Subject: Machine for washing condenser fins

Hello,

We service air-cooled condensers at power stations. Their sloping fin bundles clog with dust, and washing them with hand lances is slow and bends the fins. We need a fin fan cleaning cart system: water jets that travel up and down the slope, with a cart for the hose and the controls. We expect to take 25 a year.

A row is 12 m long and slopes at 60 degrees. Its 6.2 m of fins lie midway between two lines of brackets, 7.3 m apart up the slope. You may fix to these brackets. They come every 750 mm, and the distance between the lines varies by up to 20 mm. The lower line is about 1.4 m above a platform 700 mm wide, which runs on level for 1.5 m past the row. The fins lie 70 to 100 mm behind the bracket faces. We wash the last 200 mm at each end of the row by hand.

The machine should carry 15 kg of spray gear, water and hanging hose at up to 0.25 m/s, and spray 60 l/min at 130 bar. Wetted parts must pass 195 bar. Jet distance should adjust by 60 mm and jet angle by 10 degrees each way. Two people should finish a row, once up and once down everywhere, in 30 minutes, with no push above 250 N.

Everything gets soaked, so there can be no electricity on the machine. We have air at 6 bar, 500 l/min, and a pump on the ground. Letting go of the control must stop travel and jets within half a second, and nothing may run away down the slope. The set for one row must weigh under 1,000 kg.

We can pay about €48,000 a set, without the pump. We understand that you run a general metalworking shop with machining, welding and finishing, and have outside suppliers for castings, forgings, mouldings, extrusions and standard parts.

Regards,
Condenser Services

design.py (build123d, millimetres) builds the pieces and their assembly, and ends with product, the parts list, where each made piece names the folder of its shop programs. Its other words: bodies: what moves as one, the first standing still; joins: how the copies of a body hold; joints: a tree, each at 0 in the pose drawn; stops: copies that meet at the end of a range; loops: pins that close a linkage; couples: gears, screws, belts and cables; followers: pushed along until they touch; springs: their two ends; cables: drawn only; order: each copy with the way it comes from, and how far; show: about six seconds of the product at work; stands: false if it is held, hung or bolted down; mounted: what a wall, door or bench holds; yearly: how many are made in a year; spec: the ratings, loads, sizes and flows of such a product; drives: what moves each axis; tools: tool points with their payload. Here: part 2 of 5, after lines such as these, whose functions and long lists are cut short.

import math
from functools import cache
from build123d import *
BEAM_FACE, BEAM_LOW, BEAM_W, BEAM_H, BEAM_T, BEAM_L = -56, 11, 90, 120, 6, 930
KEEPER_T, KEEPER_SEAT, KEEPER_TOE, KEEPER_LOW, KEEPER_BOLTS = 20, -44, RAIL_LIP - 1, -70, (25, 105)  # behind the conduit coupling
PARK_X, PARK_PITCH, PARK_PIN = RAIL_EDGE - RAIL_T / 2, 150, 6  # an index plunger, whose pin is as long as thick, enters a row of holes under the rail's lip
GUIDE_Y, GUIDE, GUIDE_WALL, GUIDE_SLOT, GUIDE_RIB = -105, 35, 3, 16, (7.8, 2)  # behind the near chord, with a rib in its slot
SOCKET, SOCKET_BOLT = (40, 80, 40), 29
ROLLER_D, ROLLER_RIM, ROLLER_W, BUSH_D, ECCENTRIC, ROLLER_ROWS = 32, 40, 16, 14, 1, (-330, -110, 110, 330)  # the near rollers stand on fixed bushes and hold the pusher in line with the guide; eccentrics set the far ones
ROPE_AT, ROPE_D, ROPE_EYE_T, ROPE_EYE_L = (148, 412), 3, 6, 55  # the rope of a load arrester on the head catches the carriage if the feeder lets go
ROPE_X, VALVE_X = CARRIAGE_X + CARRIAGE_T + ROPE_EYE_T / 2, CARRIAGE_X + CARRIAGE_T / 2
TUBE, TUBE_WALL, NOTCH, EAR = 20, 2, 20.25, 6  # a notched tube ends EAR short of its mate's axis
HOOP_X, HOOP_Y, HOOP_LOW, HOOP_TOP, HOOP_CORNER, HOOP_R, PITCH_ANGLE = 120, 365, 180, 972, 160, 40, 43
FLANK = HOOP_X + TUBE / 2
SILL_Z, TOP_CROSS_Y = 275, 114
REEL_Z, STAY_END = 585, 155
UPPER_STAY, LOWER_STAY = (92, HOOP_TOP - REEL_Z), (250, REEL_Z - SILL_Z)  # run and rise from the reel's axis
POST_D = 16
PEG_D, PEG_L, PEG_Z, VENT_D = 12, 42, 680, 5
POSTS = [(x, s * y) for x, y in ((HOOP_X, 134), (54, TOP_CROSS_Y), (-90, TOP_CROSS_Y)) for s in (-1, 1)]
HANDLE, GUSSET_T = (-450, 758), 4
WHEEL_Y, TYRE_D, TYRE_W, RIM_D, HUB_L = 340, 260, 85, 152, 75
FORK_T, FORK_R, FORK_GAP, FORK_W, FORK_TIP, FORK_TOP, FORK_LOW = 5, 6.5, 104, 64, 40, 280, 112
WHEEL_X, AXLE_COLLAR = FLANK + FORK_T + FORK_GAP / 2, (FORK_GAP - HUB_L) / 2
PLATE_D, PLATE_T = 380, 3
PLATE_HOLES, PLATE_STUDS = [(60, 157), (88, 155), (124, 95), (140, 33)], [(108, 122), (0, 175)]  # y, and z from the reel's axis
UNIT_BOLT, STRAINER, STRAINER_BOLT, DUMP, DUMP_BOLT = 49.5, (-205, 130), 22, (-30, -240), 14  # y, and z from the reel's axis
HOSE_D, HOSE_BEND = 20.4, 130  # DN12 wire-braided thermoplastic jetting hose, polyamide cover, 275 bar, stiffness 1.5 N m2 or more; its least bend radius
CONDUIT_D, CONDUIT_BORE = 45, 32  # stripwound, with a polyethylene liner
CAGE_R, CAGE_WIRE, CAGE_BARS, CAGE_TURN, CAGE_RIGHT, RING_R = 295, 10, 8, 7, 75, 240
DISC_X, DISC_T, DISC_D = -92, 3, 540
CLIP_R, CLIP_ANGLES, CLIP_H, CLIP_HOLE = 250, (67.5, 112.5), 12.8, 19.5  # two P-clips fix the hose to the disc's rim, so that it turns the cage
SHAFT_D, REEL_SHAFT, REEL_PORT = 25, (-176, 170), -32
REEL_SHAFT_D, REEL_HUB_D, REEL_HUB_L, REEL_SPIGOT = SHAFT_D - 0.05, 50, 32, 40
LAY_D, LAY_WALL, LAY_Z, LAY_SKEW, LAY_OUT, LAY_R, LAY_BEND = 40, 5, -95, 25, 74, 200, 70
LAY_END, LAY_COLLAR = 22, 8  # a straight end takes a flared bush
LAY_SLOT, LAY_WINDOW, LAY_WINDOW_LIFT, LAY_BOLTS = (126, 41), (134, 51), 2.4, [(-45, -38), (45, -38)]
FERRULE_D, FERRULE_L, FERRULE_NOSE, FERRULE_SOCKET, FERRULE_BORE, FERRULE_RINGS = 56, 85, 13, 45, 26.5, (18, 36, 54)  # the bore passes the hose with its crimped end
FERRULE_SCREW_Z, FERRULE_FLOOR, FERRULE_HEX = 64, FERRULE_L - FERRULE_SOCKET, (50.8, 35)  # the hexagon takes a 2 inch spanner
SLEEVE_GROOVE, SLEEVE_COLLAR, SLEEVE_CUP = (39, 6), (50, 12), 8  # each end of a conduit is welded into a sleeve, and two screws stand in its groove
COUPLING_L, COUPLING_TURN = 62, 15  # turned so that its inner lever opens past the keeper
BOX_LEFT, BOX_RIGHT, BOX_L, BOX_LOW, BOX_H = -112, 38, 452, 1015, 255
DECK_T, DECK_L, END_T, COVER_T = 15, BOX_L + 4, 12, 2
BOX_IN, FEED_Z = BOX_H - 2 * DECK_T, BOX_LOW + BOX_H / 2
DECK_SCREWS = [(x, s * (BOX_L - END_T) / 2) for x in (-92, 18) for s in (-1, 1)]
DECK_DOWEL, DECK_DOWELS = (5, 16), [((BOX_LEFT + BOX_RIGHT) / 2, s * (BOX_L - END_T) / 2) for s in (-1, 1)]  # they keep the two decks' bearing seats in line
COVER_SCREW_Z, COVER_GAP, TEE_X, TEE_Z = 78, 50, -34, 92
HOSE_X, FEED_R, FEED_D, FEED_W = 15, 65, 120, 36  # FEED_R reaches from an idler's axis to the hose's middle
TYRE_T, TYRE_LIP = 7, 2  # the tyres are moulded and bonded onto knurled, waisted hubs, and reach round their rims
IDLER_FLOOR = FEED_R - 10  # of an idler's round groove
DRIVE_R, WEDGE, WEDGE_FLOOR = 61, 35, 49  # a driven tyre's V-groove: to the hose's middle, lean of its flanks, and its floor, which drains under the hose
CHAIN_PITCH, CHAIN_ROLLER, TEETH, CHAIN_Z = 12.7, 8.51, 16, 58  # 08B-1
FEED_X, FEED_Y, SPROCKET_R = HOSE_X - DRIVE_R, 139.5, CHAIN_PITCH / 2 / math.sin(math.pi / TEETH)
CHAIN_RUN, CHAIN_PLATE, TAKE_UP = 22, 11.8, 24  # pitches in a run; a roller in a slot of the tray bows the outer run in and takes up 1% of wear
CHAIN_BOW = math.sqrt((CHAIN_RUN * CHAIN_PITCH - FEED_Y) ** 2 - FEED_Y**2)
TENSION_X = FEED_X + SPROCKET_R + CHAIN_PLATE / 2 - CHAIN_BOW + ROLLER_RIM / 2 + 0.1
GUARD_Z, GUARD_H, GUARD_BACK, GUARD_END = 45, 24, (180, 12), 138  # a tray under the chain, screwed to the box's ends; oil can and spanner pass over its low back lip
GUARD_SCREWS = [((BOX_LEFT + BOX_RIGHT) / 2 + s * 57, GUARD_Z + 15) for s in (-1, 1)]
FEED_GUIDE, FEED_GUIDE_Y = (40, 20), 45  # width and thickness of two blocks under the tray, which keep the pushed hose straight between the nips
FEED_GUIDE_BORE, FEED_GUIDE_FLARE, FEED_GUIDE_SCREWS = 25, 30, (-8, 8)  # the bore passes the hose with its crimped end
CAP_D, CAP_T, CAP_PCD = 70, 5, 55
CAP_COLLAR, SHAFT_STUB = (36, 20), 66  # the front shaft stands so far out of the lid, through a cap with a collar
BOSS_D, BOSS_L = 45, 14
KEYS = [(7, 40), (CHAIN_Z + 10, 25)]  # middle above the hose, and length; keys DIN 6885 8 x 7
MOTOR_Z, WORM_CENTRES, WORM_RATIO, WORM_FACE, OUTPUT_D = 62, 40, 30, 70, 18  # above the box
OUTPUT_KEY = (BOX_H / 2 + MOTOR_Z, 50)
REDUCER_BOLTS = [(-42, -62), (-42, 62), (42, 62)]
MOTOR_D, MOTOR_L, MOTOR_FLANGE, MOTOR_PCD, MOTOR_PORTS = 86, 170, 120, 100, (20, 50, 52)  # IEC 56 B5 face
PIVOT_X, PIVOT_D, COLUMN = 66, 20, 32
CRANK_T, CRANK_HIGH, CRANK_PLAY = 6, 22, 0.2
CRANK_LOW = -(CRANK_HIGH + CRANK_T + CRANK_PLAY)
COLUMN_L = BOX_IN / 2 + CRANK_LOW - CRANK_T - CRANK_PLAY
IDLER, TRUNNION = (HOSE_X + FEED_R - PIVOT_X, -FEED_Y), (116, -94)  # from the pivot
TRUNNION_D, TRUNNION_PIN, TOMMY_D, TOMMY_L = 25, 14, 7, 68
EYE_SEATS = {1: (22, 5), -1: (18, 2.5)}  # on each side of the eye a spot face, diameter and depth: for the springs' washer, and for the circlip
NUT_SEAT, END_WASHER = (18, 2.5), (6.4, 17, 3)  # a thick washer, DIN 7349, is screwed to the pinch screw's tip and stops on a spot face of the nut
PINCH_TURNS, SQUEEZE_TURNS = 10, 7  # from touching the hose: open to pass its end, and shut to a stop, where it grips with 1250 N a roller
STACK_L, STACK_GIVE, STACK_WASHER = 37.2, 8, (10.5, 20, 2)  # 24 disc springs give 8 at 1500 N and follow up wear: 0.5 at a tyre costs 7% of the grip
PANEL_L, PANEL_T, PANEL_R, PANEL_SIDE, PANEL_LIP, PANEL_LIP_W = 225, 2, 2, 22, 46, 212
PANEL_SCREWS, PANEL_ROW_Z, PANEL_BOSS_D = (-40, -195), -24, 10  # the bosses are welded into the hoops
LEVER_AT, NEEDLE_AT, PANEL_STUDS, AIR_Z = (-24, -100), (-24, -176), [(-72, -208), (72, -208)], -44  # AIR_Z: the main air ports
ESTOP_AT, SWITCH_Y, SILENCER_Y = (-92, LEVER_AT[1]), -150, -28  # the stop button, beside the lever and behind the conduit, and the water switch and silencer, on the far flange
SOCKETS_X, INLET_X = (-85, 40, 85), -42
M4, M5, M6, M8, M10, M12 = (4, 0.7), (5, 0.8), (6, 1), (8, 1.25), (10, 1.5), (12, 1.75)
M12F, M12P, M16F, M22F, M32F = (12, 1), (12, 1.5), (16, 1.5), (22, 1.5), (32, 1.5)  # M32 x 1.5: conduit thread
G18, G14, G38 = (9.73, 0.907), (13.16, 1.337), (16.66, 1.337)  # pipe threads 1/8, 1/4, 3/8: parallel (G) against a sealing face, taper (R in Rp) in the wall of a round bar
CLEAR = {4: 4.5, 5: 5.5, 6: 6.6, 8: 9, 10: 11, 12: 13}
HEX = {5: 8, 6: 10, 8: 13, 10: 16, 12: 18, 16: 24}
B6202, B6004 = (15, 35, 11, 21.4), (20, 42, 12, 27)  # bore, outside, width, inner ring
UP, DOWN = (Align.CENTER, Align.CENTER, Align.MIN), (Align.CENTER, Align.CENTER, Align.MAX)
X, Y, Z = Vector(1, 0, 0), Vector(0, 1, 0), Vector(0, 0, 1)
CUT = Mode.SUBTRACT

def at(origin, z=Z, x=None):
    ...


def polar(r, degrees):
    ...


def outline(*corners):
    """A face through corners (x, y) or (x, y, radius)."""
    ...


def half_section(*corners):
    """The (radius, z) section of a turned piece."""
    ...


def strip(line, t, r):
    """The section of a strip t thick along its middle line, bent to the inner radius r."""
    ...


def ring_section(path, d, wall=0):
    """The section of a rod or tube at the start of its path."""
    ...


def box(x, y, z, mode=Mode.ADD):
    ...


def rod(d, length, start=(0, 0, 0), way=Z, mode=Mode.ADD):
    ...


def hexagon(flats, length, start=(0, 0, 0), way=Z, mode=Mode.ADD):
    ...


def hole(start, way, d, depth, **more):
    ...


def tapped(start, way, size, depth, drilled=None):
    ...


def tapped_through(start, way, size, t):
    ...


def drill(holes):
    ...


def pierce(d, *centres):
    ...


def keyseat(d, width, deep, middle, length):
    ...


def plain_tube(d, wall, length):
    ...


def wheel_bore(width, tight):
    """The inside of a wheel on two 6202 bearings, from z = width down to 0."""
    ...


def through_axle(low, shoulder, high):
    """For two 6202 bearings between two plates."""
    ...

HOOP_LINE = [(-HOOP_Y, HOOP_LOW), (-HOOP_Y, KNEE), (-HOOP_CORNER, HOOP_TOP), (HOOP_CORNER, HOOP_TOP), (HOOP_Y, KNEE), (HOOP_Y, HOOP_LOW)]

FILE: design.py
PANEL_PLANE = Location((0, -HOOP_CORNER, HOOP_TOP), (PITCH_ANGLE, 0, 0)) * Pos(0, 0, TUBE / 2)
HOOP_HOLES = [hole((PANEL_PLANE * Pos(TUBE / 2, y, -TUBE / 2)).position, -X, PANEL_BOSS_D + 0.1, TUBE + 2) for y in PANEL_SCREWS]
HOOP_HOLES += [hole((TUBE / 2, y, z), -X, d, TUBE + 2) for y, z, d in ((-HOOP_Y, PEG_Z, PEG_D + 0.1), (-TOP_CROSS_Y, HOOP_TOP, VENT_D), (TOP_CROSS_Y, HOOP_TOP, VENT_D))]


def make_hoop():
    with BuildPart() as hoop:
        with BuildLine(Plane.YZ) as line:
            FilletPolyline(*HOOP_LINE, radius=HOOP_R)
        sweep(ring_section(line.wire(), TUBE, TUBE_WALL), line.wire())
        drill(HOOP_HOLES)
    return hoop.part


PANEL_BOSS_HOLES = [tapped_through((0, 0, 0), -Z, M5, TUBE)]


def make_panel_boss():
    with BuildPart() as boss:
        rod(PANEL_BOSS_D, TUBE, way=-Z)
        drill(PANEL_BOSS_HOLES)
    return boss.part


def make_peg():
    with BuildPart() as peg:
        rod(PEG_D, PEG_L)
    return peg.part


def notch(centre, way=Z):
    """The saddle for a tube whose axis passes through centre."""
    return hole(Vector(centre) + way * 1.5 * TUBE, -way, NOTCH, 3 * TUBE)


def notched_tube(span, holes):
    """A tube along x between two upright tubes whose axes lie span apart."""
    with BuildPart() as tube:
        rod(TUBE, span - 2 * EAR, (EAR - span / 2, 0, 0), X)
        rod(TUBE - 2 * TUBE_WALL, span, (-span / 2, 0, 0), X, CUT)
        drill(holes)
    return tube.part


CROSS_TUBE_HOLES = [notch((s * HOOP_X, 0, 0)) for s in (-1, 1)]


def make_cross_tube():
    return notched_tube(2 * HOOP_X, CROSS_TUBE_HOLES)


SILL_HOLES = [notch((s * HOOP_Y, 0, 0)) for s in (-1, 1)]


def make_sill():
    return notched_tube(2 * HOOP_Y, SILL_HOLES)


def stay_sizes(run, rise):
    """Length, lean and saddle."""
    lean = math.degrees(math.atan2(run, rise))
    return math.hypot(run, rise) - STAY_END, lean, notch((0, 0, 0), Z.rotate(Axis.Y, lean))


def stay(run, rise):
    """A diagonal along x from the axis of the tube that it is notched to, which leans in the xz plane."""
    length, lean, saddle = stay_sizes(run, rise)
    with BuildPart() as tube:
        rod(TUBE, length + TUBE, (-TUBE, 0, 0), X)
        rod(TUBE - 2 * TUBE_WALL, length + TUBE, (-TUBE, 0, 0), X, CUT)
        with Locations(Rot(0, lean, 0)):
            box((-3 * TUBE, EAR), (-TUBE, TUBE), (-3 * TUBE, 3 * TUBE), CUT)
        drill([saddle])
    return tube.part


def make_upper_stay():
    return stay(*UPPER_STAY)


def make_lower_stay():
    return stay(*LOWER_STAY)


POST_H = BOX_LOW - HOOP_TOP
POST_START = EAR + 1
POST_HOLES = [notch((0, 0, 0), X), tapped((0, 0, POST_H), -Z, M8, 18)]


def make_post():
    with BuildPart() as post:
        rod(POST_D, POST_H - POST_START, (0, 0, POST_START))
        drill(POST_HOLES)
    return post.part


def make_handle():
    return plain_tube(TUBE, TUBE_WALL, 2 * FLANK)


def make_handle_gusset():
    y, z = HANDLE
    with BuildPart() as gusset:
        extrude(outline((y - 28, z + 14, 12), (-HOOP_Y + 8, z + 14, 4), (-HOOP_Y + 8, z - 82, 4), (-HOOP_Y - 8, z - 82, 8)), GUSSET_T)
    return gusset.part


def make_fork_cheek():
    with BuildPart() as cheek:
        with BuildSketch():
            add(outline((HOOP_Y + 14, 290, 5), (268, 290, 5), (268, 258, 10), (WHEEL_Y - 20, FORK_LOW, 10), (WHEEL_Y + 20, FORK_LOW, 10), (HOOP_Y + 14, 190, 10)))
            pierce(CLEAR[12], (WHEEL_Y, TYRE_D / 2))
        extrude(amount=FORK_T)
    return cheek.part


def make_fork_strap():
    m = FORK_T / 2
    with BuildPart() as strap:
        extrude(Plane.XZ * strip([(0, FORK_TOP - m), (FORK_GAP + m, FORK_TOP - m), (FORK_GAP + m, FORK_LOW)], FORK_T, FORK_R), FORK_W / 2, both=True)
        for s in (-1, 1):  # the leg tapers toward the axle
            extrude(Plane.YZ.offset(FORK_GAP) * outline((s * FORK_W / 2, FORK_TOP - 30), (s * FORK_TIP / 2, FORK_LOW), (s * FORK_W / 2, FORK_LOW)), FORK_T, mode=CUT)
        fillet(strap.edges().filter_by(Axis.X).group_by(Axis.Z)[0], 14)
        rod(CLEAR[12], FORK_T, (FORK_GAP, 0, TYRE_D / 2), X, CUT)
    return strap.part


def make_axle_bush():
    """Its neck enters the wheel's 20 mm bearing."""
    r, neck = 9.98, HUB_L / 2 - 0.5
    with BuildPart() as bush:
        revolve(half_section((6.1, -AXLE_COLLAR), (12, -AXLE_COLLAR), (12.5, 0.5 - AXLE_COLLAR), (12.5, 0), (r, 0), (r, neck - 1), (r - 1, neck), (6.1, neck)), Axis.Z)
    return bush.part


def make_reel_plate():
    with BuildPart() as plate:
        with BuildSketch():
            Circle(PLATE_D / 2)
            with Locations((STRAINER[0] + 30, STRAINER[1])):
                RectangleRounded(140, 56, 10)
            with Locations((DUMP[0], DUMP[1] + 35)):
                RectangleRounded(56, 110, 10)
            with Locations((0, 140)):
                SlotOverall(84, 14, rotation=90, mode=CUT)
            with Locations((0, LAY_Z + LAY_WINDOW_LIFT)):
                SlotOverall(*LAY_WINDOW, mode=CUT)
            pierce(36, (0, 0))
            pierce(CLEAR[12], (-UNIT_BOLT, 0), (UNIT_BOLT, 0))
            pierce(CLEAR[8], PLATE_STUDS[0], *[(STRAINER[0] + s * STRAINER_BOLT, STRAINER[1]) for s in (-1, 1)])
            pierce(CLEAR[6], *PLATE_HOLES, *[(DUMP[0] + s * DUMP_BOLT, DUMP[1]) for s in (-1, 1)], *[(y, LAY_Z + z) for y, z in LAY_BOLTS])
        extrude(amount=PLATE_T)
    return plate.part


# ---------------------------------------------------------------- Reel
def make_cage_disc():
    with BuildPart() as disc:
        with BuildSketch():
            Circle(DISC_D / 2)
            Circle(REEL_SPIGOT / 2 + 0.15, mode=CUT)
            with PolarLocations(0, CAGE_BARS, 180 / CAGE_BARS):
                add(outline((70, -14, 10), (218, -74, 14), (218, 74, 14), (70, 14, 10)), mode=CUT)
            pierce(CLEAR[6], *[polar(CLIP_R - CLIP_HOLE, a) for a in CLIP_ANGLES])
        extrude(amount=DISC_T)
    return disc.part


CAGE_LINE = [(RING_R - 15, DISC_X - CAGE_WIRE / 2), (CAGE_R, DISC_X - CAGE_WIRE / 2), (CAGE_R, CAGE_RIGHT), (RING_R - 15, CAGE_RIGHT)]
CAGE_BEND = 22


def make_cage_bar():
    with BuildPart() as bar:
        with BuildLine(Plane.XZ) as line:
            FilletPolyline(*CAGE_LINE, radius=CAGE_BEND)
        sweep(ring_section(line.wire(), CAGE_WIRE), line.wire())
    return bar.part


def make_cage_ring():
    with BuildPart() as ring:
        Torus(RING_R, CAGE_WIRE / 2)
    return ring.part


REEL_HUB_HOLES = [tapped((*polar(REEL_HUB_D / 2, a), REEL_HUB_L - 10), (*polar(-1, a), 0), M8, 16, 19) for a in (0, 90)]


def make_reel_hub():
    r, bore = REEL_HUB_D / 2, SHAFT_D / 2
    with BuildPart() as hub:
        revolve(half_section((bore, 0.5 - DISC_T), (bore + 0.5, -DISC_T), (REEL_SPIGOT / 2, -DISC_T), (REEL_SPIGOT / 2, 0), (r, 0), (r, REEL_HUB_L - 1), (r - 1, REEL_HUB_L), (bore + 0.5, REEL_HUB_L), (bore, REEL_HUB_L - 0.5)), Axis.Z)
        drill(REEL_HUB_HOLES)
    return hub.part


REEL_SHAFT_HOLES = [tapped((0, 0, REEL_SHAFT[0]), Z, G38, 13, 16), hole((0, 0, REEL_SHAFT[0]), Z, 12, REEL_PORT - REEL_SHAFT[0] - 2), tapped((SHAFT_D / 2, 0, REEL_PORT), -X, G14, 12.5, 14.6)]


def make_reel_shaft():
    with BuildPart() as shaft:
        rod(REEL_SHAFT_D, REEL_SHAFT[1] - REEL_SHAFT[0], (0, 0, REEL_SHAFT[0]))
        chamfer(shaft.edges().filter_by(GeomType.CIRCLE), 0.5)
        drill(REEL_SHAFT_HOLES)
    return shaft.part


LAY_ARC_END = at((polar(LAY_R, LAY_BEND)[1], 0, LAY_R - polar(LAY_R, LAY_BEND)[0]), X.rotate(Axis.Y, -LAY_BEND), Y)
LAY_MOUTH = LAY_ARC_END * Pos(0, 0, LAY_END)


def make_lay_tube():
    """Turns the hose from the conduit into the cage's rim."""
    with BuildPart() as tube:
        with BuildLine(Plane.XZ) as line:
            Line((-LAY_OUT, 0), (0, 0))
            JernArc((0, 0), (1, 0), LAY_R, LAY_BEND)
            Line(*[(p.position.X, p.position.Z) for p in (LAY_ARC_END, LAY_MOUTH)])
        sweep(ring_section(line.wire(), LAY_D, LAY_WALL), line.wire())
        rod(M32F[0], FERRULE_NOSE + 3, (-LAY_OUT, 0, 0), X, CUT)
        with Locations(LAY_MOUTH):
            Cylinder(M32F[0] / 2, FERRULE_NOSE + 3, align=DOWN, mode=CUT)
    return tube.part


def make_lay_bush():
    r, nose, bore, (relief, wide) = LAY_D / 2, M32F[0] / 2, FERRULE_BORE / 2, FERRULE_RELIEF
    with BuildPart() as bush:
        revolve(half_section((bore, 1 - FERRULE_NOSE), (bore + 1, -FERRULE_NOSE), (nose - 1, -FERRULE_NOSE), (nose, 1 - FERRULE_NOSE), (nose, -wide), (relief / 2, -wide), (relief / 2, 0), (r, 0),
                             (r, LAY_COLLAR - 1), (r - 1, LAY_COLLAR), (bore + 5, LAY_COLLAR), (bore + 1.5, LAY_COLLAR - 3.5), (bore, 0)), Axis.Z)
    return bush.part


def make_lay_flange():
    with BuildPart() as flange:
        with BuildSketch():
            with Locations((0, -7)):
                RectangleRounded(LAY_SLOT[0] + 28, 86, 12)
            with Locations((0, (LAY_SLOT[1] - LAY_D) / 2 - 0.1)):
                SlotOverall(*LAY_SLOT, mode=CUT)
            pierce(CLEAR[6], *LAY_BOLTS)
        extrude(amount=PLATE_T)
    return flange.part


FERRULE_RELIEF, FERRULE_GROOVE = (29.6, 3), (3, 1.5)
FERRULE_HOLES = [tapped_through((s * FERRULE_D / 2, 0, FERRULE_SCREW_Z), -s * X, M5, (FERRULE_D - CONDUIT_D) / 2) for s in (-1, 1)]


def conduit_ferrule(rings=(), flats=False):
    """It takes a conduit's sleeve; its nose has the conduit thread M32 x 1.5."""
    r, nose, bore, socket, relief = FERRULE_D / 2, M32F[0] / 2, FERRULE_BORE / 2, CONDUIT_D / 2 + 0.25, FERRULE_RELIEF[0] / 2
    with BuildPart() as ferrule:
        revolve(half_section((bore, 1 - FERRULE_NOSE), (bore + 1, -FERRULE_NOSE), (nose - 1, -FERRULE_NOSE), (nose, 1 - FERRULE_NOSE), (nose, -FERRULE_RELIEF[1]), (relief, -FERRULE_RELIEF[1]), (relief, 0), (r - 1, 0), (r, 1),
                             (r, FERRULE_L - 15), (r - 3, FERRULE_L), (socket + 0.5, FERRULE_L), (socket, FERRULE_L - 0.5), (socket, FERRULE_FLOOR), (bore + 3, FERRULE_FLOOR), (bore, FERRULE_FLOOR - 6)), Axis.Z)
        for z in rings:
            w, deep = FERRULE_GROOVE
            revolve(half_section((r - deep, z), (r, z), (r, z + w), (r - deep, z + w)), Axis.Z, mode=CUT)
        if flats:
            with BuildSketch(Plane.XY.offset(FERRULE_L)):
                Circle(FERRULE_D)
                RegularPolygon(FERRULE_HEX[0] / 2, 6, major_radius=False, mode=CUT)
            extrude(amount=-FERRULE_HEX[1], mode=CUT)
        drill(FERRULE_HOLES)
    return ferrule.part


def make_ferrule():
    return conduit_ferrule(FERRULE_RINGS)


def make_plain_ferrule():
    return conduit_ferrule()


def make_foot_ferrule():
    return conduit_ferrule(flats=True)


SLEEVE_END = FERRULE_L + SLEEVE_COLLAR[1]


def make_conduit_sleeve():
    r, bore, cup, collar, (d, w), z = CONDUIT_D / 2, CONDUIT_BORE / 2, CONDUIT_D / 2 + 0.15, SLEEVE_COLLAR[0] / 2, SLEEVE_GROOVE, FERRULE_SCREW_Z
    with BuildPart() as sleeve:
        revolve(half_section((bore, FERRULE_FLOOR), (r - 1, FERRULE_FLOOR), (r, FERRULE_FLOOR + 1), (r, z - w / 2), (d / 2, z - w / 2), (d / 2, z + w / 2), (r, z + w / 2), (r, FERRULE_L + 0.5),
                             (collar, FERRULE_L + 0.5), (collar, SLEEVE_END), (cup, SLEEVE_END), (cup, SLEEVE_END - SLEEVE_CUP), (bore, SLEEVE_END - SLEEVE_CUP)), Axis.Z)
    return sleeve.part


# ---------------------------------------------------------------- Feeder
FEED_AXES = [(FEED_X, -FEED_Y), (FEED_X, FEED_Y)]
CAP_SCREWS = [polar(CAP_PCD / 2, 120 * k) for k in range(3)]
SEAT_HOLE, SEAT = 36, B6004[1] + 0.015  # H7: the bearings are pressed on the shafts only, so a deck lifts off by hand
DOWEL_SLIP = DECK_DOWEL[0] + 0.03
DECK_HOLES = [hole((*p, DECK_T / 2), -Z, CLEAR[6], DECK_T + 2) for p in DECK_SCREWS] + [hole((PIVOT_X, 0, DECK_T / 2), -Z, PIVOT_D - 0.25, DECK_T + 4, ream=PIVOT_D)]
CAP_HOLES = [[tapped_through((x + u, y + v, DECK_T / 2), -Z, M5, DECK_T) for u, v in CAP_SCREWS] for x, y in FEED_AXES]
TOP_DECK_HOLES = DECK_HOLES + CAP_HOLES[0] + [tapped_through((FEED_X + x, FEED_Y + y, DECK_T / 2), -Z, M8, DECK_T) for x, y in REDUCER_BOLTS]
BOTTOM_DECK_HOLES = DECK_HOLES + CAP_HOLES[0] + CAP_HOLES[1] + [hole((*p, DECK_T / 2), -Z, CLEAR[8], DECK_T + 2) for p in POSTS]
PIVOT_EAR = [(BOX_RIGHT, -24, 8), (PIVOT_X + 19, -20, 16), (PIVOT_X + 19, 20, 16), (BOX_RIGHT, 24, 8)]


def make_bearing_cap():
    with BuildPart() as cap:
        with BuildSketch():
            Circle(CAP_D / 2)
            pierce(CLEAR[5], *CAP_SCREWS)
        extrude(amount=CAP_T)
    return cap.part


COLLAR_CAP_HOLES = [hole((*p, CAP_T), -Z, CLEAR[5], CAP_T + 2) for p in CAP_SCREWS]


def make_collar_cap():
    r, bore, collar, top = CAP_D / 2, OUTPUT_D / 2 + 0.5, CAP_COLLAR[0] / 2, CAP_COLLAR[1]
    with BuildPart() as cap:
        revolve(half_section((bore, 0), (r, 0), (r, CAP_T - 1), (r - 1, CAP_T), (collar, CAP_T), (collar, top - 1), (collar - 1, top), (bore + 0.5, top), (bore, top - 0.5)), Axis.Z)
        drill(COLLAR_CAP_HOLES)
    return cap.part


def deck(ears, holes, inner, window=None):
    """Top or bottom plate of the feeder, with two 6004 seats on its inner side."""
    with BuildPart() as plate:
        with BuildSketch():
            add(outline((BOX_LEFT, DECK_L / 2), (BOX_LEFT, -DECK_L / 2), (BOX_RIGHT, -DECK_L / 2), *ears, (BOX_RIGHT, DECK_L / 2)))
            if window:
                with Locations(((BOX_LEFT + BOX_RIGHT) / 2, 0)):
                    RectangleRounded(*window, 12, mode=CUT)
            pierce(SEAT_HOLE, *FEED_AXES)
        extrude(amount=DECK_T / 2, both=True)
        for x, y in FEED_AXES:
            rod(SEAT, B6004[2], (x, y, inner * DECK_T / 2), -inner * Z, CUT)
            with Locations(at((x, y, inner * DECK_T / 2), -inner * Z)):
                Cone(SEAT / 2 + 0.5, SEAT / 2, 0.5, align=UP, mode=CUT)
        for x, y in DECK_DOWELS:
            rod(DOWEL_SLIP, DECK_T, (x, y, -DECK_T / 2), mode=CUT)
        drill(holes)
    return plate.part


def make_top_deck():
    return deck(PIVOT_EAR, TOP_DECK_HOLES, -1)


def make_bottom_deck():
    arm = [(BOX_RIGHT, 100, 8), (FLANK + 4, 118, 10), (FLANK + 4, 148, 10), (BOX_RIGHT, 148, 8)]
    return deck([(x, -y, r) for x, y, r in arm[::-1]] + PIVOT_EAR + arm, BOTTOM_DECK_HOLES, 1, (100, 170))


BOX_END_HOLES = [*[tapped((x, s * BOX_IN / 2, END_T / 2), -s * Y, M6, 12) for x, y in DECK_SCREWS[::2] for s in (-1, 1)],
                 *[hole((DECK_DOWELS[0][0], s * BOX_IN / 2, END_T / 2), -s * Y, DECK_DOWEL[0] - 0.2, DECK_DOWEL[1] / 2 + 3, ream=DECK_DOWEL[0] - 0.01) for s in (-1, 1)],
                 *[tapped((x, s * COVER_SCREW_Z, END_T / 2), way, M5, 10) for x, way in ((BOX_LEFT, X), (BOX_RIGHT, -X)) for s in (-1, 1)],
                 *[tapped((x, s * z, 0), Z, M4, 7.5) for x, z in GUARD_SCREWS for s in (-1, 1)]]  # blind, from inside; the rear end stands the other way up


def make_box_end():
    with BuildPart() as end:
        with BuildSketch():
            with Locations(((BOX_LEFT + BOX_RIGHT) / 2, 0)):
                Rectangle(BOX_RIGHT - BOX_LEFT, BOX_IN)
            for s in (-1, 1):
                with Locations((TEE_X, s * TEE_Z)):
                    SlotOverall(56, 8, mode=CUT)
                with Locations((TEE_X, s * (TEE_Z - 23))):
                    SlotOverall(52, 8, rotation=90, mode=CUT)
            pierce(M32F[0], (HOSE_X, 0))
        extrude(amount=END_T)
        drill(BOX_END_HOLES)
    return end.part


COVER_SCREWS = [(s * (BOX_L - END_T) / 2, t * COVER_SCREW_Z) for s in (-1, 1) for t in (-1, 1)]


def cover(low):
    """From the height low up to the lid."""
    high = (BOX_IN - 1) / 2
    with BuildPart() as sheet:
        with BuildSketch():
            with Locations((0, (low + high) / 2)):
                RectangleRounded(BOX_L, high - low, 2)
            pierce(CLEAR[5], *[p for p in COVER_SCREWS if p[1] > low])
        extrude(amount=COVER_T)
    return sheet.part


def make_back_cover():
    """Its four screws free it, and it comes straight off with its shelf."""
    return cover((1 - BOX_IN) / 2)


def make_roller_cover():
    """One above the idlers and one below; each slides out forward from behind the pinch unit."""
    return cover(COVER_GAP / 2)


def make_guard_shelf():
    """On the back cover, it shuts the tray's two slots behind the shafts and the gap along its back"""
    a, top = BOX_LEFT + COVER_T / 2, GUARD_Z - COVER_T
    with BuildPart() as shelf:
        extrude(Plane.XZ * strip([(a, GUARD_Z - 20), (a, top), (FEED_X - SHAFT_D / 2 - 2, top)], COVER_T, PANEL_R), BOX_L / 2 - END_T - COVER_T, both=True)
    return shelf.part


def make_chain_guard():
    a, b, low, high, end = BOX_LEFT + COVER_T, BOX_RIGHT - COVER_T, GUARD_Z + COVER_T / 2, GUARD_Z + GUARD_H, BOX_L / 2 - END_T - COVER_T / 2
    with BuildPart() as guard:
        extrude(Plane.XZ * strip([(a, GUARD_Z + GUARD_BACK[1]), (a, low), (b, low), (b, high)], COVER_T, PANEL_R), end - COVER_T - PANEL_R, both=True)
        extrude(Plane.YZ.offset((a + b) / 2) * strip([(-end, high), (-end, low), (end, low), (end, high)], COVER_T, PANEL_R), GUARD_END / 2, both=True)
        for s in (-1, 1):
            box((BOX_LEFT, (a + b - GUARD_END) / 2), (s * GUARD_BACK[0] / 2, s * end), (GUARD_Z, high), CUT)
        with BuildSketch(Plane.XY.offset(GUARD_Z)):
            with Locations(*[(BOX_LEFT, y) for x, y in FEED_AXES]):
                SlotCenterToCenter(2 * (FEED_X - BOX_LEFT), SHAFT_D + 3)
            with Locations((TENSION_X + 2 * ECCENTRIC - TAKE_UP / 2, 0)):
                SlotCenterToCenter(TAKE_UP + 2 * ECCENTRIC, CLEAR[8])
            with Locations(*[(HOSE_X + x, s * FEED_GUIDE_Y) for s in (-1, 1) for x in FEED_GUIDE_SCREWS]):
                Circle(CLEAR[5] / 2)
        extrude(amount=COVER_T, mode=CUT)
        for x, z in GUARD_SCREWS:
            rod(CLEAR[4], BOX_L, (x, -BOX_L / 2, z), Y, CUT)
    return guard.part


FEED_GUIDE_HOLES = [*[hole((0, s * FEED_GUIDE[1] / 2, 0), -s * Y, FEED_GUIDE_BORE, FEED_GUIDE[1] + 2, countersink=FEED_GUIDE_FLARE) for s in (-1, 1)],
                    *[tapped((x, 0, GUARD_Z), -Z, M5, 16) for x in FEED_GUIDE_SCREWS]]


def make_feed_guide():
    w, t = FEED_GUIDE
    with BuildPart() as guide:
        box((-w / 2, w / 2), (-t / 2, t / 2), (-w / 2, GUARD_Z))
        drill(FEED_GUIDE_HOLES)
    return guide.part


JOURNAL = BOX_IN / 2 - 0.1
SHAFT_KEYS, OUTPUT_SEAT = [(SHAFT_D, 8, 4, *key) for key in KEYS], (OUTPUT_D, 6, 3.5, *OUTPUT_KEY)  # shaft, width, depth, middle, length


def feed_shaft(driven):
    r, seat, end, out = SHAFT_D / 2 - 0.01, B6004[0] / 2 + 0.005, JOURNAL + B6004[2], OUTPUT_D / 2 - 0.01
    half = [(r, JOURNAL - 0.5), (r - 0.5, JOURNAL), (seat, JOURNAL), (seat, end - 0.5), (seat - 0.5, end)]
    tip = OUTPUT_KEY[0] + 36 if driven else BOX_H / 2 + SHAFT_STUB
    with BuildPart() as shaft:
        revolve(half_section((0, -end), *[(x, -z) for x, z in half[::-1]], *half, (out, end), (out, tip - 1), (out - 1, tip), (0, tip)), Axis.Z)
        for key in SHAFT_KEYS + [OUTPUT_SEAT] * driven:
            keyseat(*key)
    return shaft.part


def make_drive_shaft():
    return feed_shaft(True)


def make_feed_shaft():
    return feed_shaft(False)


HUB_KEYWAY = (8, 15.8)

FEED_HUB, HUB_FACE_R = FEED_D - 2 * TYRE_T, IDLER_FLOOR - TYRE_T
HUB_STEP = [(HUB_FACE_R, 0), (HUB_FACE_R, TYRE_LIP), (FEED_HUB / 2, TYRE_LIP)]
IDLER_WAIST, FEED_WAIST = ([(FEED_HUB / 2, z), (r, 14), (r, FEED_W - 14), (FEED_HUB / 2, FEED_W - z)] for r, z in ((HUB_FACE_R, 6), (WEDGE_FLOOR - 4, 4)))
IDLER_RIM, FEED_RIM = ([*HUB_STEP, *waist, *[(r, FEED_W - z) for r, z in HUB_STEP[::-1]]] for waist in (IDLER_WAIST, FEED_WAIST))
FEED_HUB_HOLES = [tapped((0, BOSS_D / 2, FEED_W + BOSS_L / 2), -Y, M6, 13, 16)]


def make_feed_hub():
    bore, top = SHAFT_D / 2, FEED_W + BOSS_L
    with BuildPart() as hub:
        revolve(half_section((bore, 0.5), (bore + 0.5, 0), *FEED_RIM, (BOSS_D / 2, FEED_W), (BOSS_D / 2, top - 1), (BOSS_D / 2 - 1, top), (bore + 0.5, top), (bore, top - 0.5)), Axis.Z)
        box((0, HUB_KEYWAY[1]), (-HUB_KEYWAY[0] / 2, HUB_KEYWAY[0] / 2), (0, top), CUT)
        drill(FEED_HUB_HOLES)
    return hub.part


def make_idler_hub():
    with BuildPart() as hub:
        revolve(half_section(*IDLER_RIM, *wheel_bore(FEED_W, 0.012)), Axis.Z)
    return hub.part


def tyre_section(rim, *groove):
    r = FEED_D / 2
    return half_section((r - 1.5, 0), (r, 1.5), *groove, (r, FEED_W - 1.5), (r - 1.5, FEED_W), *rim[::-1])


def make_feed_tyre():
    lean, r = math.radians(WEDGE), FEED_D / 2
    apex = DRIVE_R - HOSE_D / 2 / math.sin(lean)
    with BuildPart() as tyre:
        revolve(tyre_section(FEED_RIM, *[(x, FEED_W / 2 + s * (x - apex) * math.tan(lean)) for x, s in ((r, -1), (WEDGE_FLOOR, -1), (WEDGE_FLOOR, 1), (r, 1))]), Axis.Z)
    return tyre.part


def make_idler_tyre():
    with BuildPart() as tyre:
        revolve(tyre_section(IDLER_RIM), Axis.Z)
        with Locations((0, 0, FEED_W / 2)):
            Torus(IDLER_FLOOR + HOSE_D / 2, HOSE_D / 2, mode=CUT)
    return tyre.part


CRANK_HOLES = [hole((0, 0, CRANK_T), -Z, PIVOT_D - 0.25, CRANK_T + 4, ream=PIVOT_D), hole((*TRUNNION, CRANK_T), -Z, TRUNNION_PIN - 0.25, CRANK_T + 4, ream=TRUNNION_PIN)]


def make_crank_plate():
    with BuildPart() as plate:
        with BuildSketch():
            add(outline((-23, 46, 19), (-1, -FEED_Y - 22, 17), (TRUNNION[0] + 32, TRUNNION[1] - 4, 15)))
            pierce(CLEAR[8], IDLER)
        extrude(amount=CRANK_T)
        drill(CRANK_HOLES)
    return plate.part


def make_idler_axle():
    return through_axle(CRANK_LOW, -FEED_W / 2, CRANK_HIGH)


IDLER_RING = (20, 2.4, CRANK_HIGH - FEED_W / 2 - 0.1)


def make_idler_ring():
    return plain_tube(*IDLER_RING)


def make_pivot_pin():
    r = PIVOT_D / 2 - 0.025
    with BuildPart() as pin:
        revolve(half_section((0, -BOX_H), (r - 1, -BOX_H), (r, 1 - BOX_H), (r, 0), (12.5, 0), (12.5, 7), (11.5, 8), (0, 8)), Axis.Z)
    return pin.part


COLUMN_HOLES = [hole((0, 0, COLUMN_L), -Z, PIVOT_D, COLUMN_L + 2), tapped((0, COLUMN / 2, COLUMN_L / 2), -Y, M6, 8, 11)]


def make_pivot_column():
    with BuildPart() as column:
        Box(COLUMN, COLUMN, COLUMN_L, align=UP)
        drill(COLUMN_HOLES)
    return column.part


TRUNNION_NUT_HOLES = [tapped_through((0, -TRUNNION_D / 2, 0), Y, M12, TRUNNION_D)]
TRUNNION_EYE_HOLES = [hole((0, TRUNNION_D / 2, 0), -Y, 9.8, TRUNNION_D + 4, ream=10)]


def trunnion(holes, seats):
    r, pin, low, high = TRUNNION_D / 2, TRUNNION_PIN / 2 - 0.025, CRANK_LOW + 0.1, CRANK_HIGH - 0.1
    with BuildPart() as block:
        revolve(half_section((0, low - CRANK_T), (pin - 0.5, low - CRANK_T), (pin, low - CRANK_T + 0.5), (pin, low), (r, low), (r, high), (pin, high), (pin, high + CRANK_T - 0.5), (pin - 0.5, high + CRANK_T), (0, high + CRANK_T)), Axis.Z)
        drill(holes)
        for s, seat in seats.items():
            rod(*seat, (0, s * r, 0), -s * Y, CUT)
    return block.part


def make_trunnion_nut():
    return trunnion(TRUNNION_NUT_HOLES, {-1: NUT_SEAT})


def make_trunnion_eye():
    return trunnion(TRUNNION_EYE_HOLES, EYE_SEATS)


PINCH_STOP = TRUNNION[1] - TRUNNION_D / 2 + NUT_SEAT[1] - SQUEEZE_TURNS * M12[1]  # the screw's tip: its washer meets the nut when the grip is right
PINCH_THREAD = (PINCH_STOP, TRUNNION[1] + TRUNNION_D / 2 + PINCH_TURNS * M12[1])  # from there to the collar that ends the opening
PINCH_RELIEF = (9.4, 3)
PINCH_EYE, PINCH_BACK = (-TRUNNION[1] - s * (TRUNNION_D / 2 - deep) for s, (d, deep) in EYE_SEATS.items())
PINCH_SHOULDER = PINCH_EYE - STACK_L - 2 * STACK_WASHER[2]
PINCH_GROOVE, PINCH_CLIP = (9.6, 1.1), PINCH_BACK + 0.1  # for a DIN 471 circlip 10, which draws the cranks open: diameter and width; start
PINCH_HOLES = [hole((8, 0, 0), -X, TOMMY_D - 0.2, 20, ream=TOMMY_D)]
PINCH_TIP_HOLE = tapped((0, 0, PINCH_STOP), Z, M6, 11)


def make_pinch_screw():
    (tip, collar), (d, w), r, pin = PINCH_THREAD, PINCH_GROOVE, 8, 4.975
    relief, run_out, top = PINCH_RELIEF[0] / 2, collar - PINCH_RELIEF[1], PINCH_CLIP + 4
    with BuildPart() as screw:
        revolve(half_section((0, tip), (5, tip), (6, tip + 1), (6, run_out), (relief, run_out), (relief, collar), (r, collar), (r, PINCH_SHOULDER), (pin, PINCH_SHOULDER),
                             (pin, top - 0.5), (pin - 0.5, top), (0, top)), Axis.Z)
        revolve(half_section((d / 2, PINCH_CLIP), (r, PINCH_CLIP), (r, PINCH_CLIP + w), (d / 2, PINCH_CLIP + w)), Axis.Z, mode=CUT)
        drill([*PINCH_HOLES, PINCH_TIP_HOLE])
    return screw.part


TOMMY_END, TOMMY_RELIEF, TOMMY_TIGHT = 6.5, (3, 1.6), 0.03


def make_tommy_bar():
    r, end, relief = TOMMY_D / 2 + TOMMY_TIGHT / 2, TOMMY_L / 2, TOMMY_RELIEF[0] / 2
    half = [(r, end - 0.3), (r - 0.3, end), (relief, end), (relief, end + TOMMY_RELIEF[1]), (2, end + TOMMY_RELIEF[1]), (2, end + TOMMY_END - 0.4), (1.6, end + TOMMY_END), (0, end + TOMMY_END)]
    with BuildPart() as bar:
        revolve(half_section(*[(x, -z) for x, z in half[::-1]], *half), Axis.Z)
    return bar.part


def make_panel():
    m, relief = PANEL_T / 2, PANEL_R + PANEL_T
    with BuildPart() as panel:
        extrude(Plane.XZ * strip([(-FLANK - m, AIR_Z - 18), (-FLANK - m, m), (FLANK + m, m), (FLANK + m, -PANEL_SIDE)], PANEL_T, PANEL_R), PANEL_L - 2 * relief)
        extrude(Plane.YZ * strip([(2 * relief - PANEL_L, m), (m - PANEL_L, m), (m - PANEL_L, -PANEL_LIP)], PANEL_T, PANEL_R), PANEL_LIP_W / 2, both=True)
        for y in ((SILENCER_Y - 20, SWITCH_Y + 20), (SWITCH_Y - 20, -PANEL_L)):  # leaves tabs for the silencer and the water switch
            box((-FLANK - 5, -FLANK + 5), y, (-PANEL_SIDE, -100), CUT)
        rod(M32F[0] + 0.5, PANEL_T, (*LEVER_AT, 0), mode=CUT)
        rod(M12F[0] + 0.5, PANEL_T, (*NEEDLE_AT, 0), mode=CUT)
        rod(M22F[0] + 0.5, PANEL_T, (*ESTOP_AT, 0), mode=CUT)
        rod(M12F[0] + 0.5, PANEL_T, (-FLANK, SWITCH_Y, AIR_Z), -X, CUT)
        rod(M16F[0] + 0.5, PANEL_T, (-FLANK, SILENCER_Y, AIR_Z), -X, CUT)
        for x, y in PANEL_STUDS:
            rod(CLEAR[5], PANEL_T, (x, y, 0), mode=CUT)
        for x in (*SOCKETS_X, INLET_X):
            rod(M16F[0] + 0.5, PANEL_T, (x, -PANEL_L, PANEL_ROW_Z), Y, CUT)
        for y in PANEL_SCREWS:
            rod(CLEAR[5], 2 * FLANK + 10, (-FLANK - 5, y, -TUBE / 2), X, CUT)
    return panel.part


# ---------------------------------------------------------------- Standard parts
@cache
def cap_screw(d, length):
    with BuildPart() as screw:
        rod({5: 8.5, 6: 10, 8: 13, 12: 18}[d], d)
        chamfer(screw.edges().sort_by(Axis.Z)[-1], d / 12)
        rod(d, length, way=-Z)
        hexagon({5: 4, 6: 5, 8: 6, 12: 10}[d], 0.55 * d, (0, 0, d), -Z, CUT)
    return screw.part


@cache
def button_screw(d, length):
    r, h = {4: 3.8, 5: 4.75, 6: 5.25, 8: 7, 10: 8.75}[d], 0.55 * d
    with BuildPart() as screw:
        revolve(half_section((0, -length), (d / 2, -length), (d / 2, 0), (r, 0), (r, 0.7 * h, 0.55 * h), (0.45 * r, h), (0, h)), Axis.Z)
        hexagon({4: 2.5, 5: 3, 6: 4, 8: 5, 10: 6}[d], 0.6 * h, (0, 0, h), -Z, CUT)
    return screw.part


@cache
def hex_bolt(d, length):
    with BuildPart() as bolt:
        hexagon(HEX[d], 0.625 * d)
        rod(d, length, way=-Z)
    return bolt.part


@cache
def set_screw(d, length):
    with BuildPart() as screw:
        revolve(half_section((0, -length), (d / 2 - 0.6, -length), (d / 2, 0.6 - length), (d / 2, 0), (0, 0)), Axis.Z)
        hexagon(d / 2, 0.4 * length, way=-Z, mode=CUT)
    return screw.part


@cache
def lock_nut(d):
    body, high = {5: (4.7, 6.2), 6: (5.2, 7), 8: (6.8, 9.2), 12: (10.8, 14.4)}[d]
    with BuildPart() as nut:
        hexagon(HEX[d], body)
        rod(0.9 * HEX[d], high)
        rod(d, high, mode=CUT)
    return nut.part


@cache
def thin_nut(d, flats, high):
    with BuildPart() as nut:
        hexagon(flats, high)
        rod(d, high, mode=CUT)
    return nut.part


def washer(bore, d, t):
    return plain_tube(d, (d - bore) / 2, t)


def circlip(groove, d):
    with BuildPart() as clip:
        rod(d, 1)
        rod(groove, 1, mode=CUT)
        box((0, d), (-1, 1), (0, 1), CUT)
    return clip.part


def dowel(d, length):
    with BuildPart() as pin:
        rod(d + 0.01, length)
        chamfer(pin.edges().filter_by(GeomType.CIRCLE), 0.4)
    return pin.part


def parallel_key(width, high, length):
    with BuildPart() as key:
        with BuildSketch():
            SlotOverall(length, width)
        extrude(amount=high)
    return key.part


def inner_ring(size):
    with BuildPart() as ring:
        add(washer(size[0], size[3], size[2]))
        add(balls(size, 0))
    return ring.part


def outer_ring(size):
    with BuildPart() as ring:
        add(washer(size[3] + 0.1, size[1], size[2]))
        add(balls(size, 0.05), mode=CUT)
    return ring.part


def balls(size, play):
    return Pos(0, 0, size[2] / 2 - 2 - play) * washer(size[3] - 1, size[3] + 3 + 2 * play, 4 + 2 * play)


def o_ring(bore, cord):
    with BuildPart() as ring:
        Torus((bore + cord) / 2, cord / 2)
    return ring.part


def make_slot_nut():
    with BuildPart() as nut:
        extrude(Plane.YZ.offset(-8) * outline((-6.75, 0), (-6.75, -4), (-4.35, -6.4), (4.35, -6.4), (6.75, -4), (6.75, 0), (3.9, 0), (3.9, 1.2), (-3.9, 1.2), (-3.9, 0)), 22)
        rod(3.5, 1.3, (11.6, 0, -6.4), -Z)  # the sprung ball
        Cylinder(4, 20, mode=CUT)
    return nut.part


def make_tie_hook():
    with BuildPart() as hook:
        with BuildLine(Plane.XZ) as line:
            Line((0, 0), (0, 21))
            ThreePointArc((0, 21), (8, 29), (16, 21))
            Line((16, 21), (16, 17))
        sweep(ring_section(line.wire(), 6), line.wire())
        rod(16, 2)
        rod(8, 14, way=-Z)
    return hook.part


def make_star_knob():
    with BuildPart() as knob:
        with BuildSketch(Plane.XY.offset(13)) as star:
            Circle(20)
            with PolarLocations(22.4, 7):
                Circle(6, mode=CUT)
            fillet(star.vertices(), 2.4)
        extrude(amount=13)
        rod(14, 13)
        rod(11, 26, mode=CUT)
    return knob.part


def knob_stud(length):
    with BuildPart() as stud:
        rod(11, 26)
        rod(8, length, way=-Z)
    return stud.part


PARK_THREAD, PARK_HEX = KEEPER_TOE - KEEPER_LOW, (14, 7)


def make_park_plunger():
    with BuildPart() as body:
        rod(M12P[0], PARK_THREAD, way=-Z)
        hexagon(*PARK_HEX)
        Cylinder(PARK_PIN / 2 + 0.03, 4 * PARK_THREAD, mode=CUT)
        rod(9.2, PARK_PIN + 2, (0, 0, -12), mode=CUT)
    return body.part


def make_park_knob():
    low, pin, tip = PARK_HEX[1] + 0.3, PARK_PIN / 2, -PARK_THREAD - PARK_PIN
    with BuildPart() as knob:
        revolve(half_section((0, tip), (pin - 0.5, tip), (pin, tip + 0.5), (pin, low), (7.5, low), (7.5, low + 9), (12.5, low + 14), (12.5, low + 24, 6), (0, low + 24)), Axis.Z)
        rod(9, 2, (0, 0, -12))  # its spring presses on this collar
    return knob.part


def make_hose_clip():
    """The hose runs along y."""
    with BuildPart() as clip:
        rod(2 * CLIP_H, 15, (0, -7.5, CLIP_H), Y)
        extrude(outline((0, -7.5), (CLIP_HOLE + 7.5, -7.5, 6), (CLIP_HOLE + 7.5, 7.5, 6), (0, 7.5)), 2.2)
        rod(HOSE_D, 15, (0, -7.5, CLIP_H), Y, CUT)
        rod(6.4, 3, (CLIP_HOLE, 0, 0), mode=CUT)
    return clip.part


ARRESTER_FOOT, ARRESTER_MOUTH = 6, (185, ROPE_AT[0] + GUIDE_Y, ROPE_X - BEAM_FACE)


def make_load_arrester():
    """Its foot lies on z = 0, and the rope leaves toward +x."""
    with BuildPart() as case:
        extrude(outline((-16, -45, 8), (100, -45, 8), (100, 45, 8), (-16, 45, 8)), ARRESTER_FOOT)
        revolve(Pos(100, -15, 0) * half_section((0, ARRESTER_FOOT), (75, ARRESTER_FOOT), (75, 90, 10), (0, 90)), Axis((100, -15, 0), Z))
        rod(16, 70, ARRESTER_MOUTH, -X)
        for s in (-1, 1):
            rod(CLEAR[8], ARRESTER_FOOT, (0, s * SOCKET_BOLT, 0), mode=CUT)
    return case.part


def make_rope_eye():
    with BuildPart() as eye:
        rod(20, ROPE_EYE_T)
        box((0, ROPE_EYE_L), (-ROPE_EYE_T / 2, ROPE_EYE_T / 2), (0, ROPE_EYE_T))
        rod(8.5, ROPE_EYE_T, mode=CUT)
    return eye.part


def make_ball_knob():
    with BuildPart() as ball:
        with Locations((0, 0, 7)):
            Sphere(8)
        box((-9, 9), (-9, 9), (-2, 0), CUT)
        rod(4, 7.5, mode=CUT)
    return ball.part


def make_tube_plug():
    with BuildPart() as plug:
        rod(TUBE - 0.4, 3)
        rod(TUBE - 2 * TUBE_WALL + 0.5, 12, way=-Z)
        rod(11, 12, way=-Z, mode=CUT)
    return plug.part


def rubber_buffer(d, high, stud, stud_length):
    with BuildPart() as buffer:
        rod(d, high)
        fillet(buffer.edges().sort_by(Axis.Z)[-1], 2)
        rod(stud, stud_length, way=-Z)
    return buffer.part


def make_wheel_tyre():
    r, w = TYRE_D / 2, TYRE_W / 2
    with BuildPart() as tyre:
        revolve(half_section((68, -28), (RIM_D / 2 + 1, -28), (RIM_D / 2 + 1, -36), (92, -w, 20), (r, -w, 30), (r, w, 30), (92, w, 20), (RIM_D / 2 + 1, 36), (RIM_D / 2 + 1, 28), (68, 28)), Axis.Z)
    return tyre.part


def make_wheel_rim():
    half = [(12.55, HUB_L / 2 - 1), (26, HUB_L / 2 - 1), (28, 12), (58, 14), (64, 34), (RIM_D / 2, 36), (RIM_D / 2, 28), (68, 28)]
    with BuildPart() as rim:
        revolve(half_section(*half, *[(x, -z) for x, z in half[::-1]]), Axis.Z)
        with PolarLocations(43, 4, 45):
            Cylinder(6.5, 38)  # the bolts that join its halves
    return rim.part


def make_wheel_bearings():
    return washer(20, 25, HUB_L)


def make_unit_housing():
    with BuildPart() as housing:
        extrude(outline((-78, 0, 15.5), (0, -38, 34), (78, 0, 15.5), (0, 38, 34)), 14)
        rod(60, 27)
        rod(33.8, 27, mode=CUT)
        for s in (-1, 1):
            rod(13, 14, (s * UNIT_BOLT, 0, 0), mode=CUT)
    return housing.part


def make_unit_ring():
    with BuildPart() as ring:
        rod(33.7, 35, (0, 0, 1.7))
        rod(SHAFT_D, 40, mode=CUT)
        rod(6, 20, (0, 0, 32), X, CUT)
    return ring.part


def make_sprocket():
    with BuildPart() as sprocket:
        with BuildSketch():
            Circle(SPROCKET_R + 2.6)
            with PolarLocations(SPROCKET_R, TEETH):
                Circle(CHAIN_ROLLER / 2 + 0.05, mode=CUT)
                add(outline((-1.5, -4), (5, -7), (5, 7), (-1.5, 4)), mode=CUT)
        extrude(amount=3.6, both=True)
        rod(BOSS_D, 24.4)
        Cylinder(SHAFT_D / 2, 60, mode=CUT)
        box((0, HUB_KEYWAY[1]), (-4, 4), (-5, 30), CUT)
        rod(6, 30, (0, 0, 16), Y, CUT)
    return sprocket.part


def chain_side(r):
    """The outline at radius r round both sprockets, with the outer run bowed in."""
    with BuildSketch(mode=Mode.PRIVATE) as side:
        SlotCenterToCenter(2 * FEED_Y, 2 * r, rotation=90)
        add(outline((r, -FEED_Y), (r + 1, 0), (r, FEED_Y), (r - CHAIN_BOW, 0)), mode=CUT)
    return side.sketch


def make_chain():
    wrap = [polar(SPROCKET_R, 360 * k / TEETH) for k in range(1, TEETH // 2)]
    run = [2 * k / CHAIN_RUN - 1 for k in range(CHAIN_RUN + 1)]
    pins = [(x, s * (FEED_Y + y)) for x, y in wrap for s in (-1, 1)] + [(x, u * FEED_Y) for u in run for x in (-SPROCKET_R, SPROCKET_R - CHAIN_BOW * (1 - abs(u)))]
    with BuildPart() as chain:
        with BuildSketch():
            add(chain_side(SPROCKET_R + CHAIN_PLATE / 2))
            add(chain_side(SPROCKET_R - CHAIN_PLATE / 2), mode=CUT)
        extrude(amount=7.25, both=True)
        Box(200, 500, 7.75, mode=CUT)
        with Locations(*pins):
            Cylinder(CHAIN_ROLLER / 2, 7.75)
    return chain.part


# ---------------------------------------------------------------- Bought units: drive
MOTOR_BOLTS = [polar(MOTOR_PCD / 2, 45 + 90 * k) for k in range(4)]
BRAKE_PORT = (-52, 0, -125)  # the mouth of the brake's own elbow, behind the motor


def make_reducer_case():
    """The output's axis is z, the foot on z = 0; the worm lies along y."""
    z, x = MOTOR_Z, WORM_CENTRES
    with BuildPart() as case:
        extrude(outline((-54, -74, 10), (-28, -74, 6), (-28, -50), (54, -50, 6), (54, 74, 10), (-54, 74, 10)), 8)
        rod(84, z - 36)
        extrude(Plane.XY.offset(z) * outline((-50, -50, 12), (x + 31, -50, 8), (x + 31, 50, 8), (-50, 50, 12)), 36, both=True)
        rod(76, 3, (0, 0, z + 36))
        rod(56, WORM_FACE + 52, (x, -WORM_FACE, z), Y)
        rod(MOTOR_FLANGE, 10, (x, -WORM_FACE, z), Y)
        rod(80, 4, (x, -WORM_FACE, z), Y, CUT)
        rod(30.1, z + 40, mode=CUT)
        rod(66, 18.2, (0, 0, z - 9.1), mode=CUT)
        rod(18.1, WORM_FACE + 45, (x, -WORM_FACE, z), Y, CUT)
        for u, v in MOTOR_BOLTS:
            rod(6, 10, (x + u, -WORM_FACE, z + v), Y, CUT)
        for u, v in REDUCER_BOLTS:
            rod(CLEAR[8], 8, (u, v, 0), mode=CUT)
    return case.part


def make_reducer_wheel():
    with BuildPart() as wheel:
        Cylinder(15, 78)
        Cylinder(WORM_CENTRES - 9.5, 18)
        Cylinder(OUTPUT_D / 2, 78, mode=CUT)
        box((0, 11.8), (-3, 3), (-39, 39), CUT)
    return wheel.part


def make_reducer_worm():
    with BuildPart() as worm:
        rod(18, WORM_FACE + 41.9, (0, 0, 3))
        rod(9, 26, mode=CUT)
        box((0, 5.9), (-1.5, 1.5), (0, 26), CUT)
    return worm.part


def make_motor_case():
    """Its face lies on z = 0, the body along -z, the two ports toward -y."""
    side, back, high = MOTOR_PORTS
    with BuildPart() as case:
        revolve(half_section((0, 3), (40, 3), (40, 0), (MOTOR_FLANGE / 2, 0), (MOTOR_FLANGE / 2, -10), (MOTOR_D / 2, -10), (MOTOR_D / 2, -78), (41, -78), (41, -81), (MOTOR_D / 2, -81), (MOTOR_D / 2, -MOTOR_L + 8), (MOTOR_D / 2 - 6, -MOTOR_L, 4), (0, -MOTOR_L)), Axis.Z)
        box((-side - 10, side + 10), (-high, -25), (-back - 16, -back + 16))
        rod(12, 28, BRAKE_PORT, -Z)
        rod(10, 12, Vector(BRAKE_PORT) - Z * 20, X)
        rod(12.1, 20, (0, 0, 3), -Z, CUT)
        rod(44.2, 110.2, (0, 0, -16.9), -Z, CUT)
        for s in (-1, 1):
            rod(G14[0], 11, (s * side, -high, -back), Y, CUT)
        for u, v in MOTOR_BOLTS:
            rod(CLEAR[6], 10, (u, v, 0), -Z, CUT)
    return case.part


def make_motor_rotor():
    with BuildPart() as rotor:
        revolve(half_section((0, 23), (4.5, 23), (4.5, 3), (6, 3), (6, -17), (22, -17), (22, -127), (0, -127)), Axis.Z)
        box((0, 5.7), (-1.5, 1.5), (7, 21))  # its key
    return rotor.part


# ---------------------------------------------------------------- Bought units: water
def make_hose_end():
    with BuildPart() as end:
        rod(G38[0], 11, way=-Z)
        hexagon(22, 8)
        rod(17, 12)
        rod(23, 40, (0, 0, 12))
        for z in (12, 23, 34, 45):  # the ribs that crimping leaves
            rod(25, 7, (0, 0, z))
        Cylinder(4.5, 110, mode=CUT)
    return end.part


def make_slim_hose_end():
    """Its ferrule tapers both ways, and so finds the liners' mouths."""
    with BuildPart() as end:
        rod(G14[0], 11, way=-Z)
        hexagon(19, 8)
        revolve(half_section((0, 8), (8.5, 8), (8.5, 10), (11.5, 20), (11.5, 46), (HOSE_D / 2, 52), (0, 52)), Axis.Z)
        Cylinder(4, 110, mode=CUT)
    return end.part


ELBOW_H, ELBOW_L, ELBOW_LIFT = 17, 48, 3  # an elbow with a taper thread stands ELBOW_LIFT off its port


def hose_elbow(size, nose):
    with BuildPart() as elbow:
        rod(size[0], nose, way=-Z)
        hexagon(19, 5)
        rod(19, ELBOW_H + 9)
        rod(16, 16, (0, 0, ELBOW_H), X)
        rod(22, ELBOW_L - 16, (16, 0, ELBOW_H), X)
        rod(8.5, nose + ELBOW_H + 4.5, (0, 0, -nose), mode=CUT)
        rod(8.5, ELBOW_L, (0, 0, ELBOW_H), X, CUT)
    return elbow.part


def screw_plug(size, nose):
    with BuildPart() as plug:
        rod(size[0], nose, way=-Z)
        rod(size[0] + 5, 3)
        hexagon(6, 6, (0, 0, 3), -Z, CUT)
    return plug.part


def make_taper_plug():
    with BuildPart() as plug:
        rod(G14[0], 10, way=-Z)
        hexagon(7, 5, way=-Z, mode=CUT)
    return plug.part


def make_nozzle():
    with BuildPart() as nozzle:
        rod(G18[0], 7, way=-Z)
        hexagon(13, 5)
        rod(12, 11)
        rod(5, 13, (0, 0, -7), mode=CUT)
        rod(0.8, 18, (0, 0, -7), mode=CUT)
        box((-7, 7), (-0.9, 0.9), (9, 11), CUT)  # the slit that spreads the jet
    return nozzle.part


def make_cam_coupling():
    with BuildPart() as coupling:
        rod(M32F[0], FERRULE_NOSE, way=-Z)
        hexagon(50, 10)
        rod(FERRULE_D, COUPLING_L - 10, (0, 0, 10))
        for s in (-1, 1):
            box((-7, 7), (s * 24, s * 38), (16, 34))
            box((-4, 4), (s * 32, s * 40), (20, COUPLING_L + 45))  # cam levers
        Cylinder(FERRULE_BORE / 2, 3 * COUPLING_L, mode=CUT)
        rod(M32F[0], FERRULE_NOSE + 2, (0, 0, COUPLING_L), -Z, CUT)
    return coupling.part


def make_swivel_spindle():
    with BuildPart() as spindle:
        rod(G38[0], 11, way=-Z)
        hexagon(24, 9)
        rod(18, 36)
        rod(24, 4, (0, 0, 20))
        Cylinder(4.5, 110, mode=CUT)
    return spindle.part


def make_swivel_body():
    with BuildPart() as body:
        rod(38, 52, (0, 0, 9.2))
        rod(26, 24, (0, 0, 42), X)
        rod(18.1, 55, mode=CUT)
        rod(24.2, 4.2, (0, 0, 19.9), mode=CUT)
        rod(G38[0], 12, (24, 0, 42), -X, CUT)
        rod(9, 24, (0, 0, 42), X, CUT)
    return body.part


STRAINER_D, STRAINER_L, BOWL_THREAD = 76, 215, (56, 2)


def make_strainer_head():
    """Its back lies on x = 0."""
    r = STRAINER_D / 2
    with BuildPart() as head:
        extrude(outline((0, -r), (2 * r, -r, 14), (2 * r, r, 14), (0, r)), 22, both=True)
        for s in (-1, 1):
            rod(8, 15, (0, s * STRAINER_BOLT, 0), X, CUT)
        rod(G38[0], 12, (r, r, 0), -Y, CUT)
        rod(G18[0], 9, (r - 10, -r, 0), Y, CUT)
        rod(9, r, (r, 0, 0), Y, CUT)
        rod(30, 30, (r, 0, -22), mode=CUT)
        rod(BOWL_THREAD[0], 10, (r, 0, -22), mode=CUT)
    return head.part


def make_strainer_bowl():
    with BuildPart() as bowl:
        revolve(half_section((22, 9), (BOWL_THREAD[0] / 2, 9), (BOWL_THREAD[0] / 2, 0), (STRAINER_D / 2 - 1, 0), (STRAINER_D / 2 - 1, -STRAINER_L, 10), (G38[0] / 2, -STRAINER_L), (G38[0] / 2, 14 - STRAINER_L), (30, 14 - STRAINER_L), (30, -8), (22, -8)), Axis.Z)
    return bowl.part


def make_gauge():
    with BuildPart() as gauge:
        rod(G18[0], 8, way=-Z)
        hexagon(12, 8)
        rod(40, 22, (0, 0, 8))
        rod(36, 1.5, (0, 0, 28.5), mode=CUT)
    return gauge.part


def make_water_inlet():
    with BuildPart() as inlet:
        rod(G38[0], 11, way=-Z)
        hexagon(24, 10)
        revolve(half_section((0, 10), (9, 10), (9, 20), (7.5, 22), (9, 24), (9, 30), (7, 32), (7, 42), (0, 42)), Axis.Z)
        Cylinder(4.5, 90, mode=CUT)
    return inlet.part


def make_dump_valve():
    """Its back lies on x = 0: inlet on +x, outlet and air pilot on -y, dump downward."""
    with BuildPart() as valve:
        box((0, 56), (-25, 25), (-22, 22))
        rod(50, 48, (28, 0, 22))
        rod(26, 16, (28, 0, -22), -Z)
        rod(12, 36, (28, 0, 55), -Y)
        for s in (-1, 1):
            rod(6, 12, (0, s * DUMP_BOLT, 0), X, CUT)
        rod(G38[0], 12, (56, 0, 0), -X, CUT)
        rod(G38[0], 12, (28, -25, 0), Y, CUT)
        rod(9, 28, (28, 0, 0), X, CUT)
        rod(9.5, 25, (28, 3, 0), -Y, CUT)
        rod(10, 20, (28, 0, -38), mode=CUT)
        rod(G38[0], 12, (28, 0, -38), mode=CUT)
    return valve.part
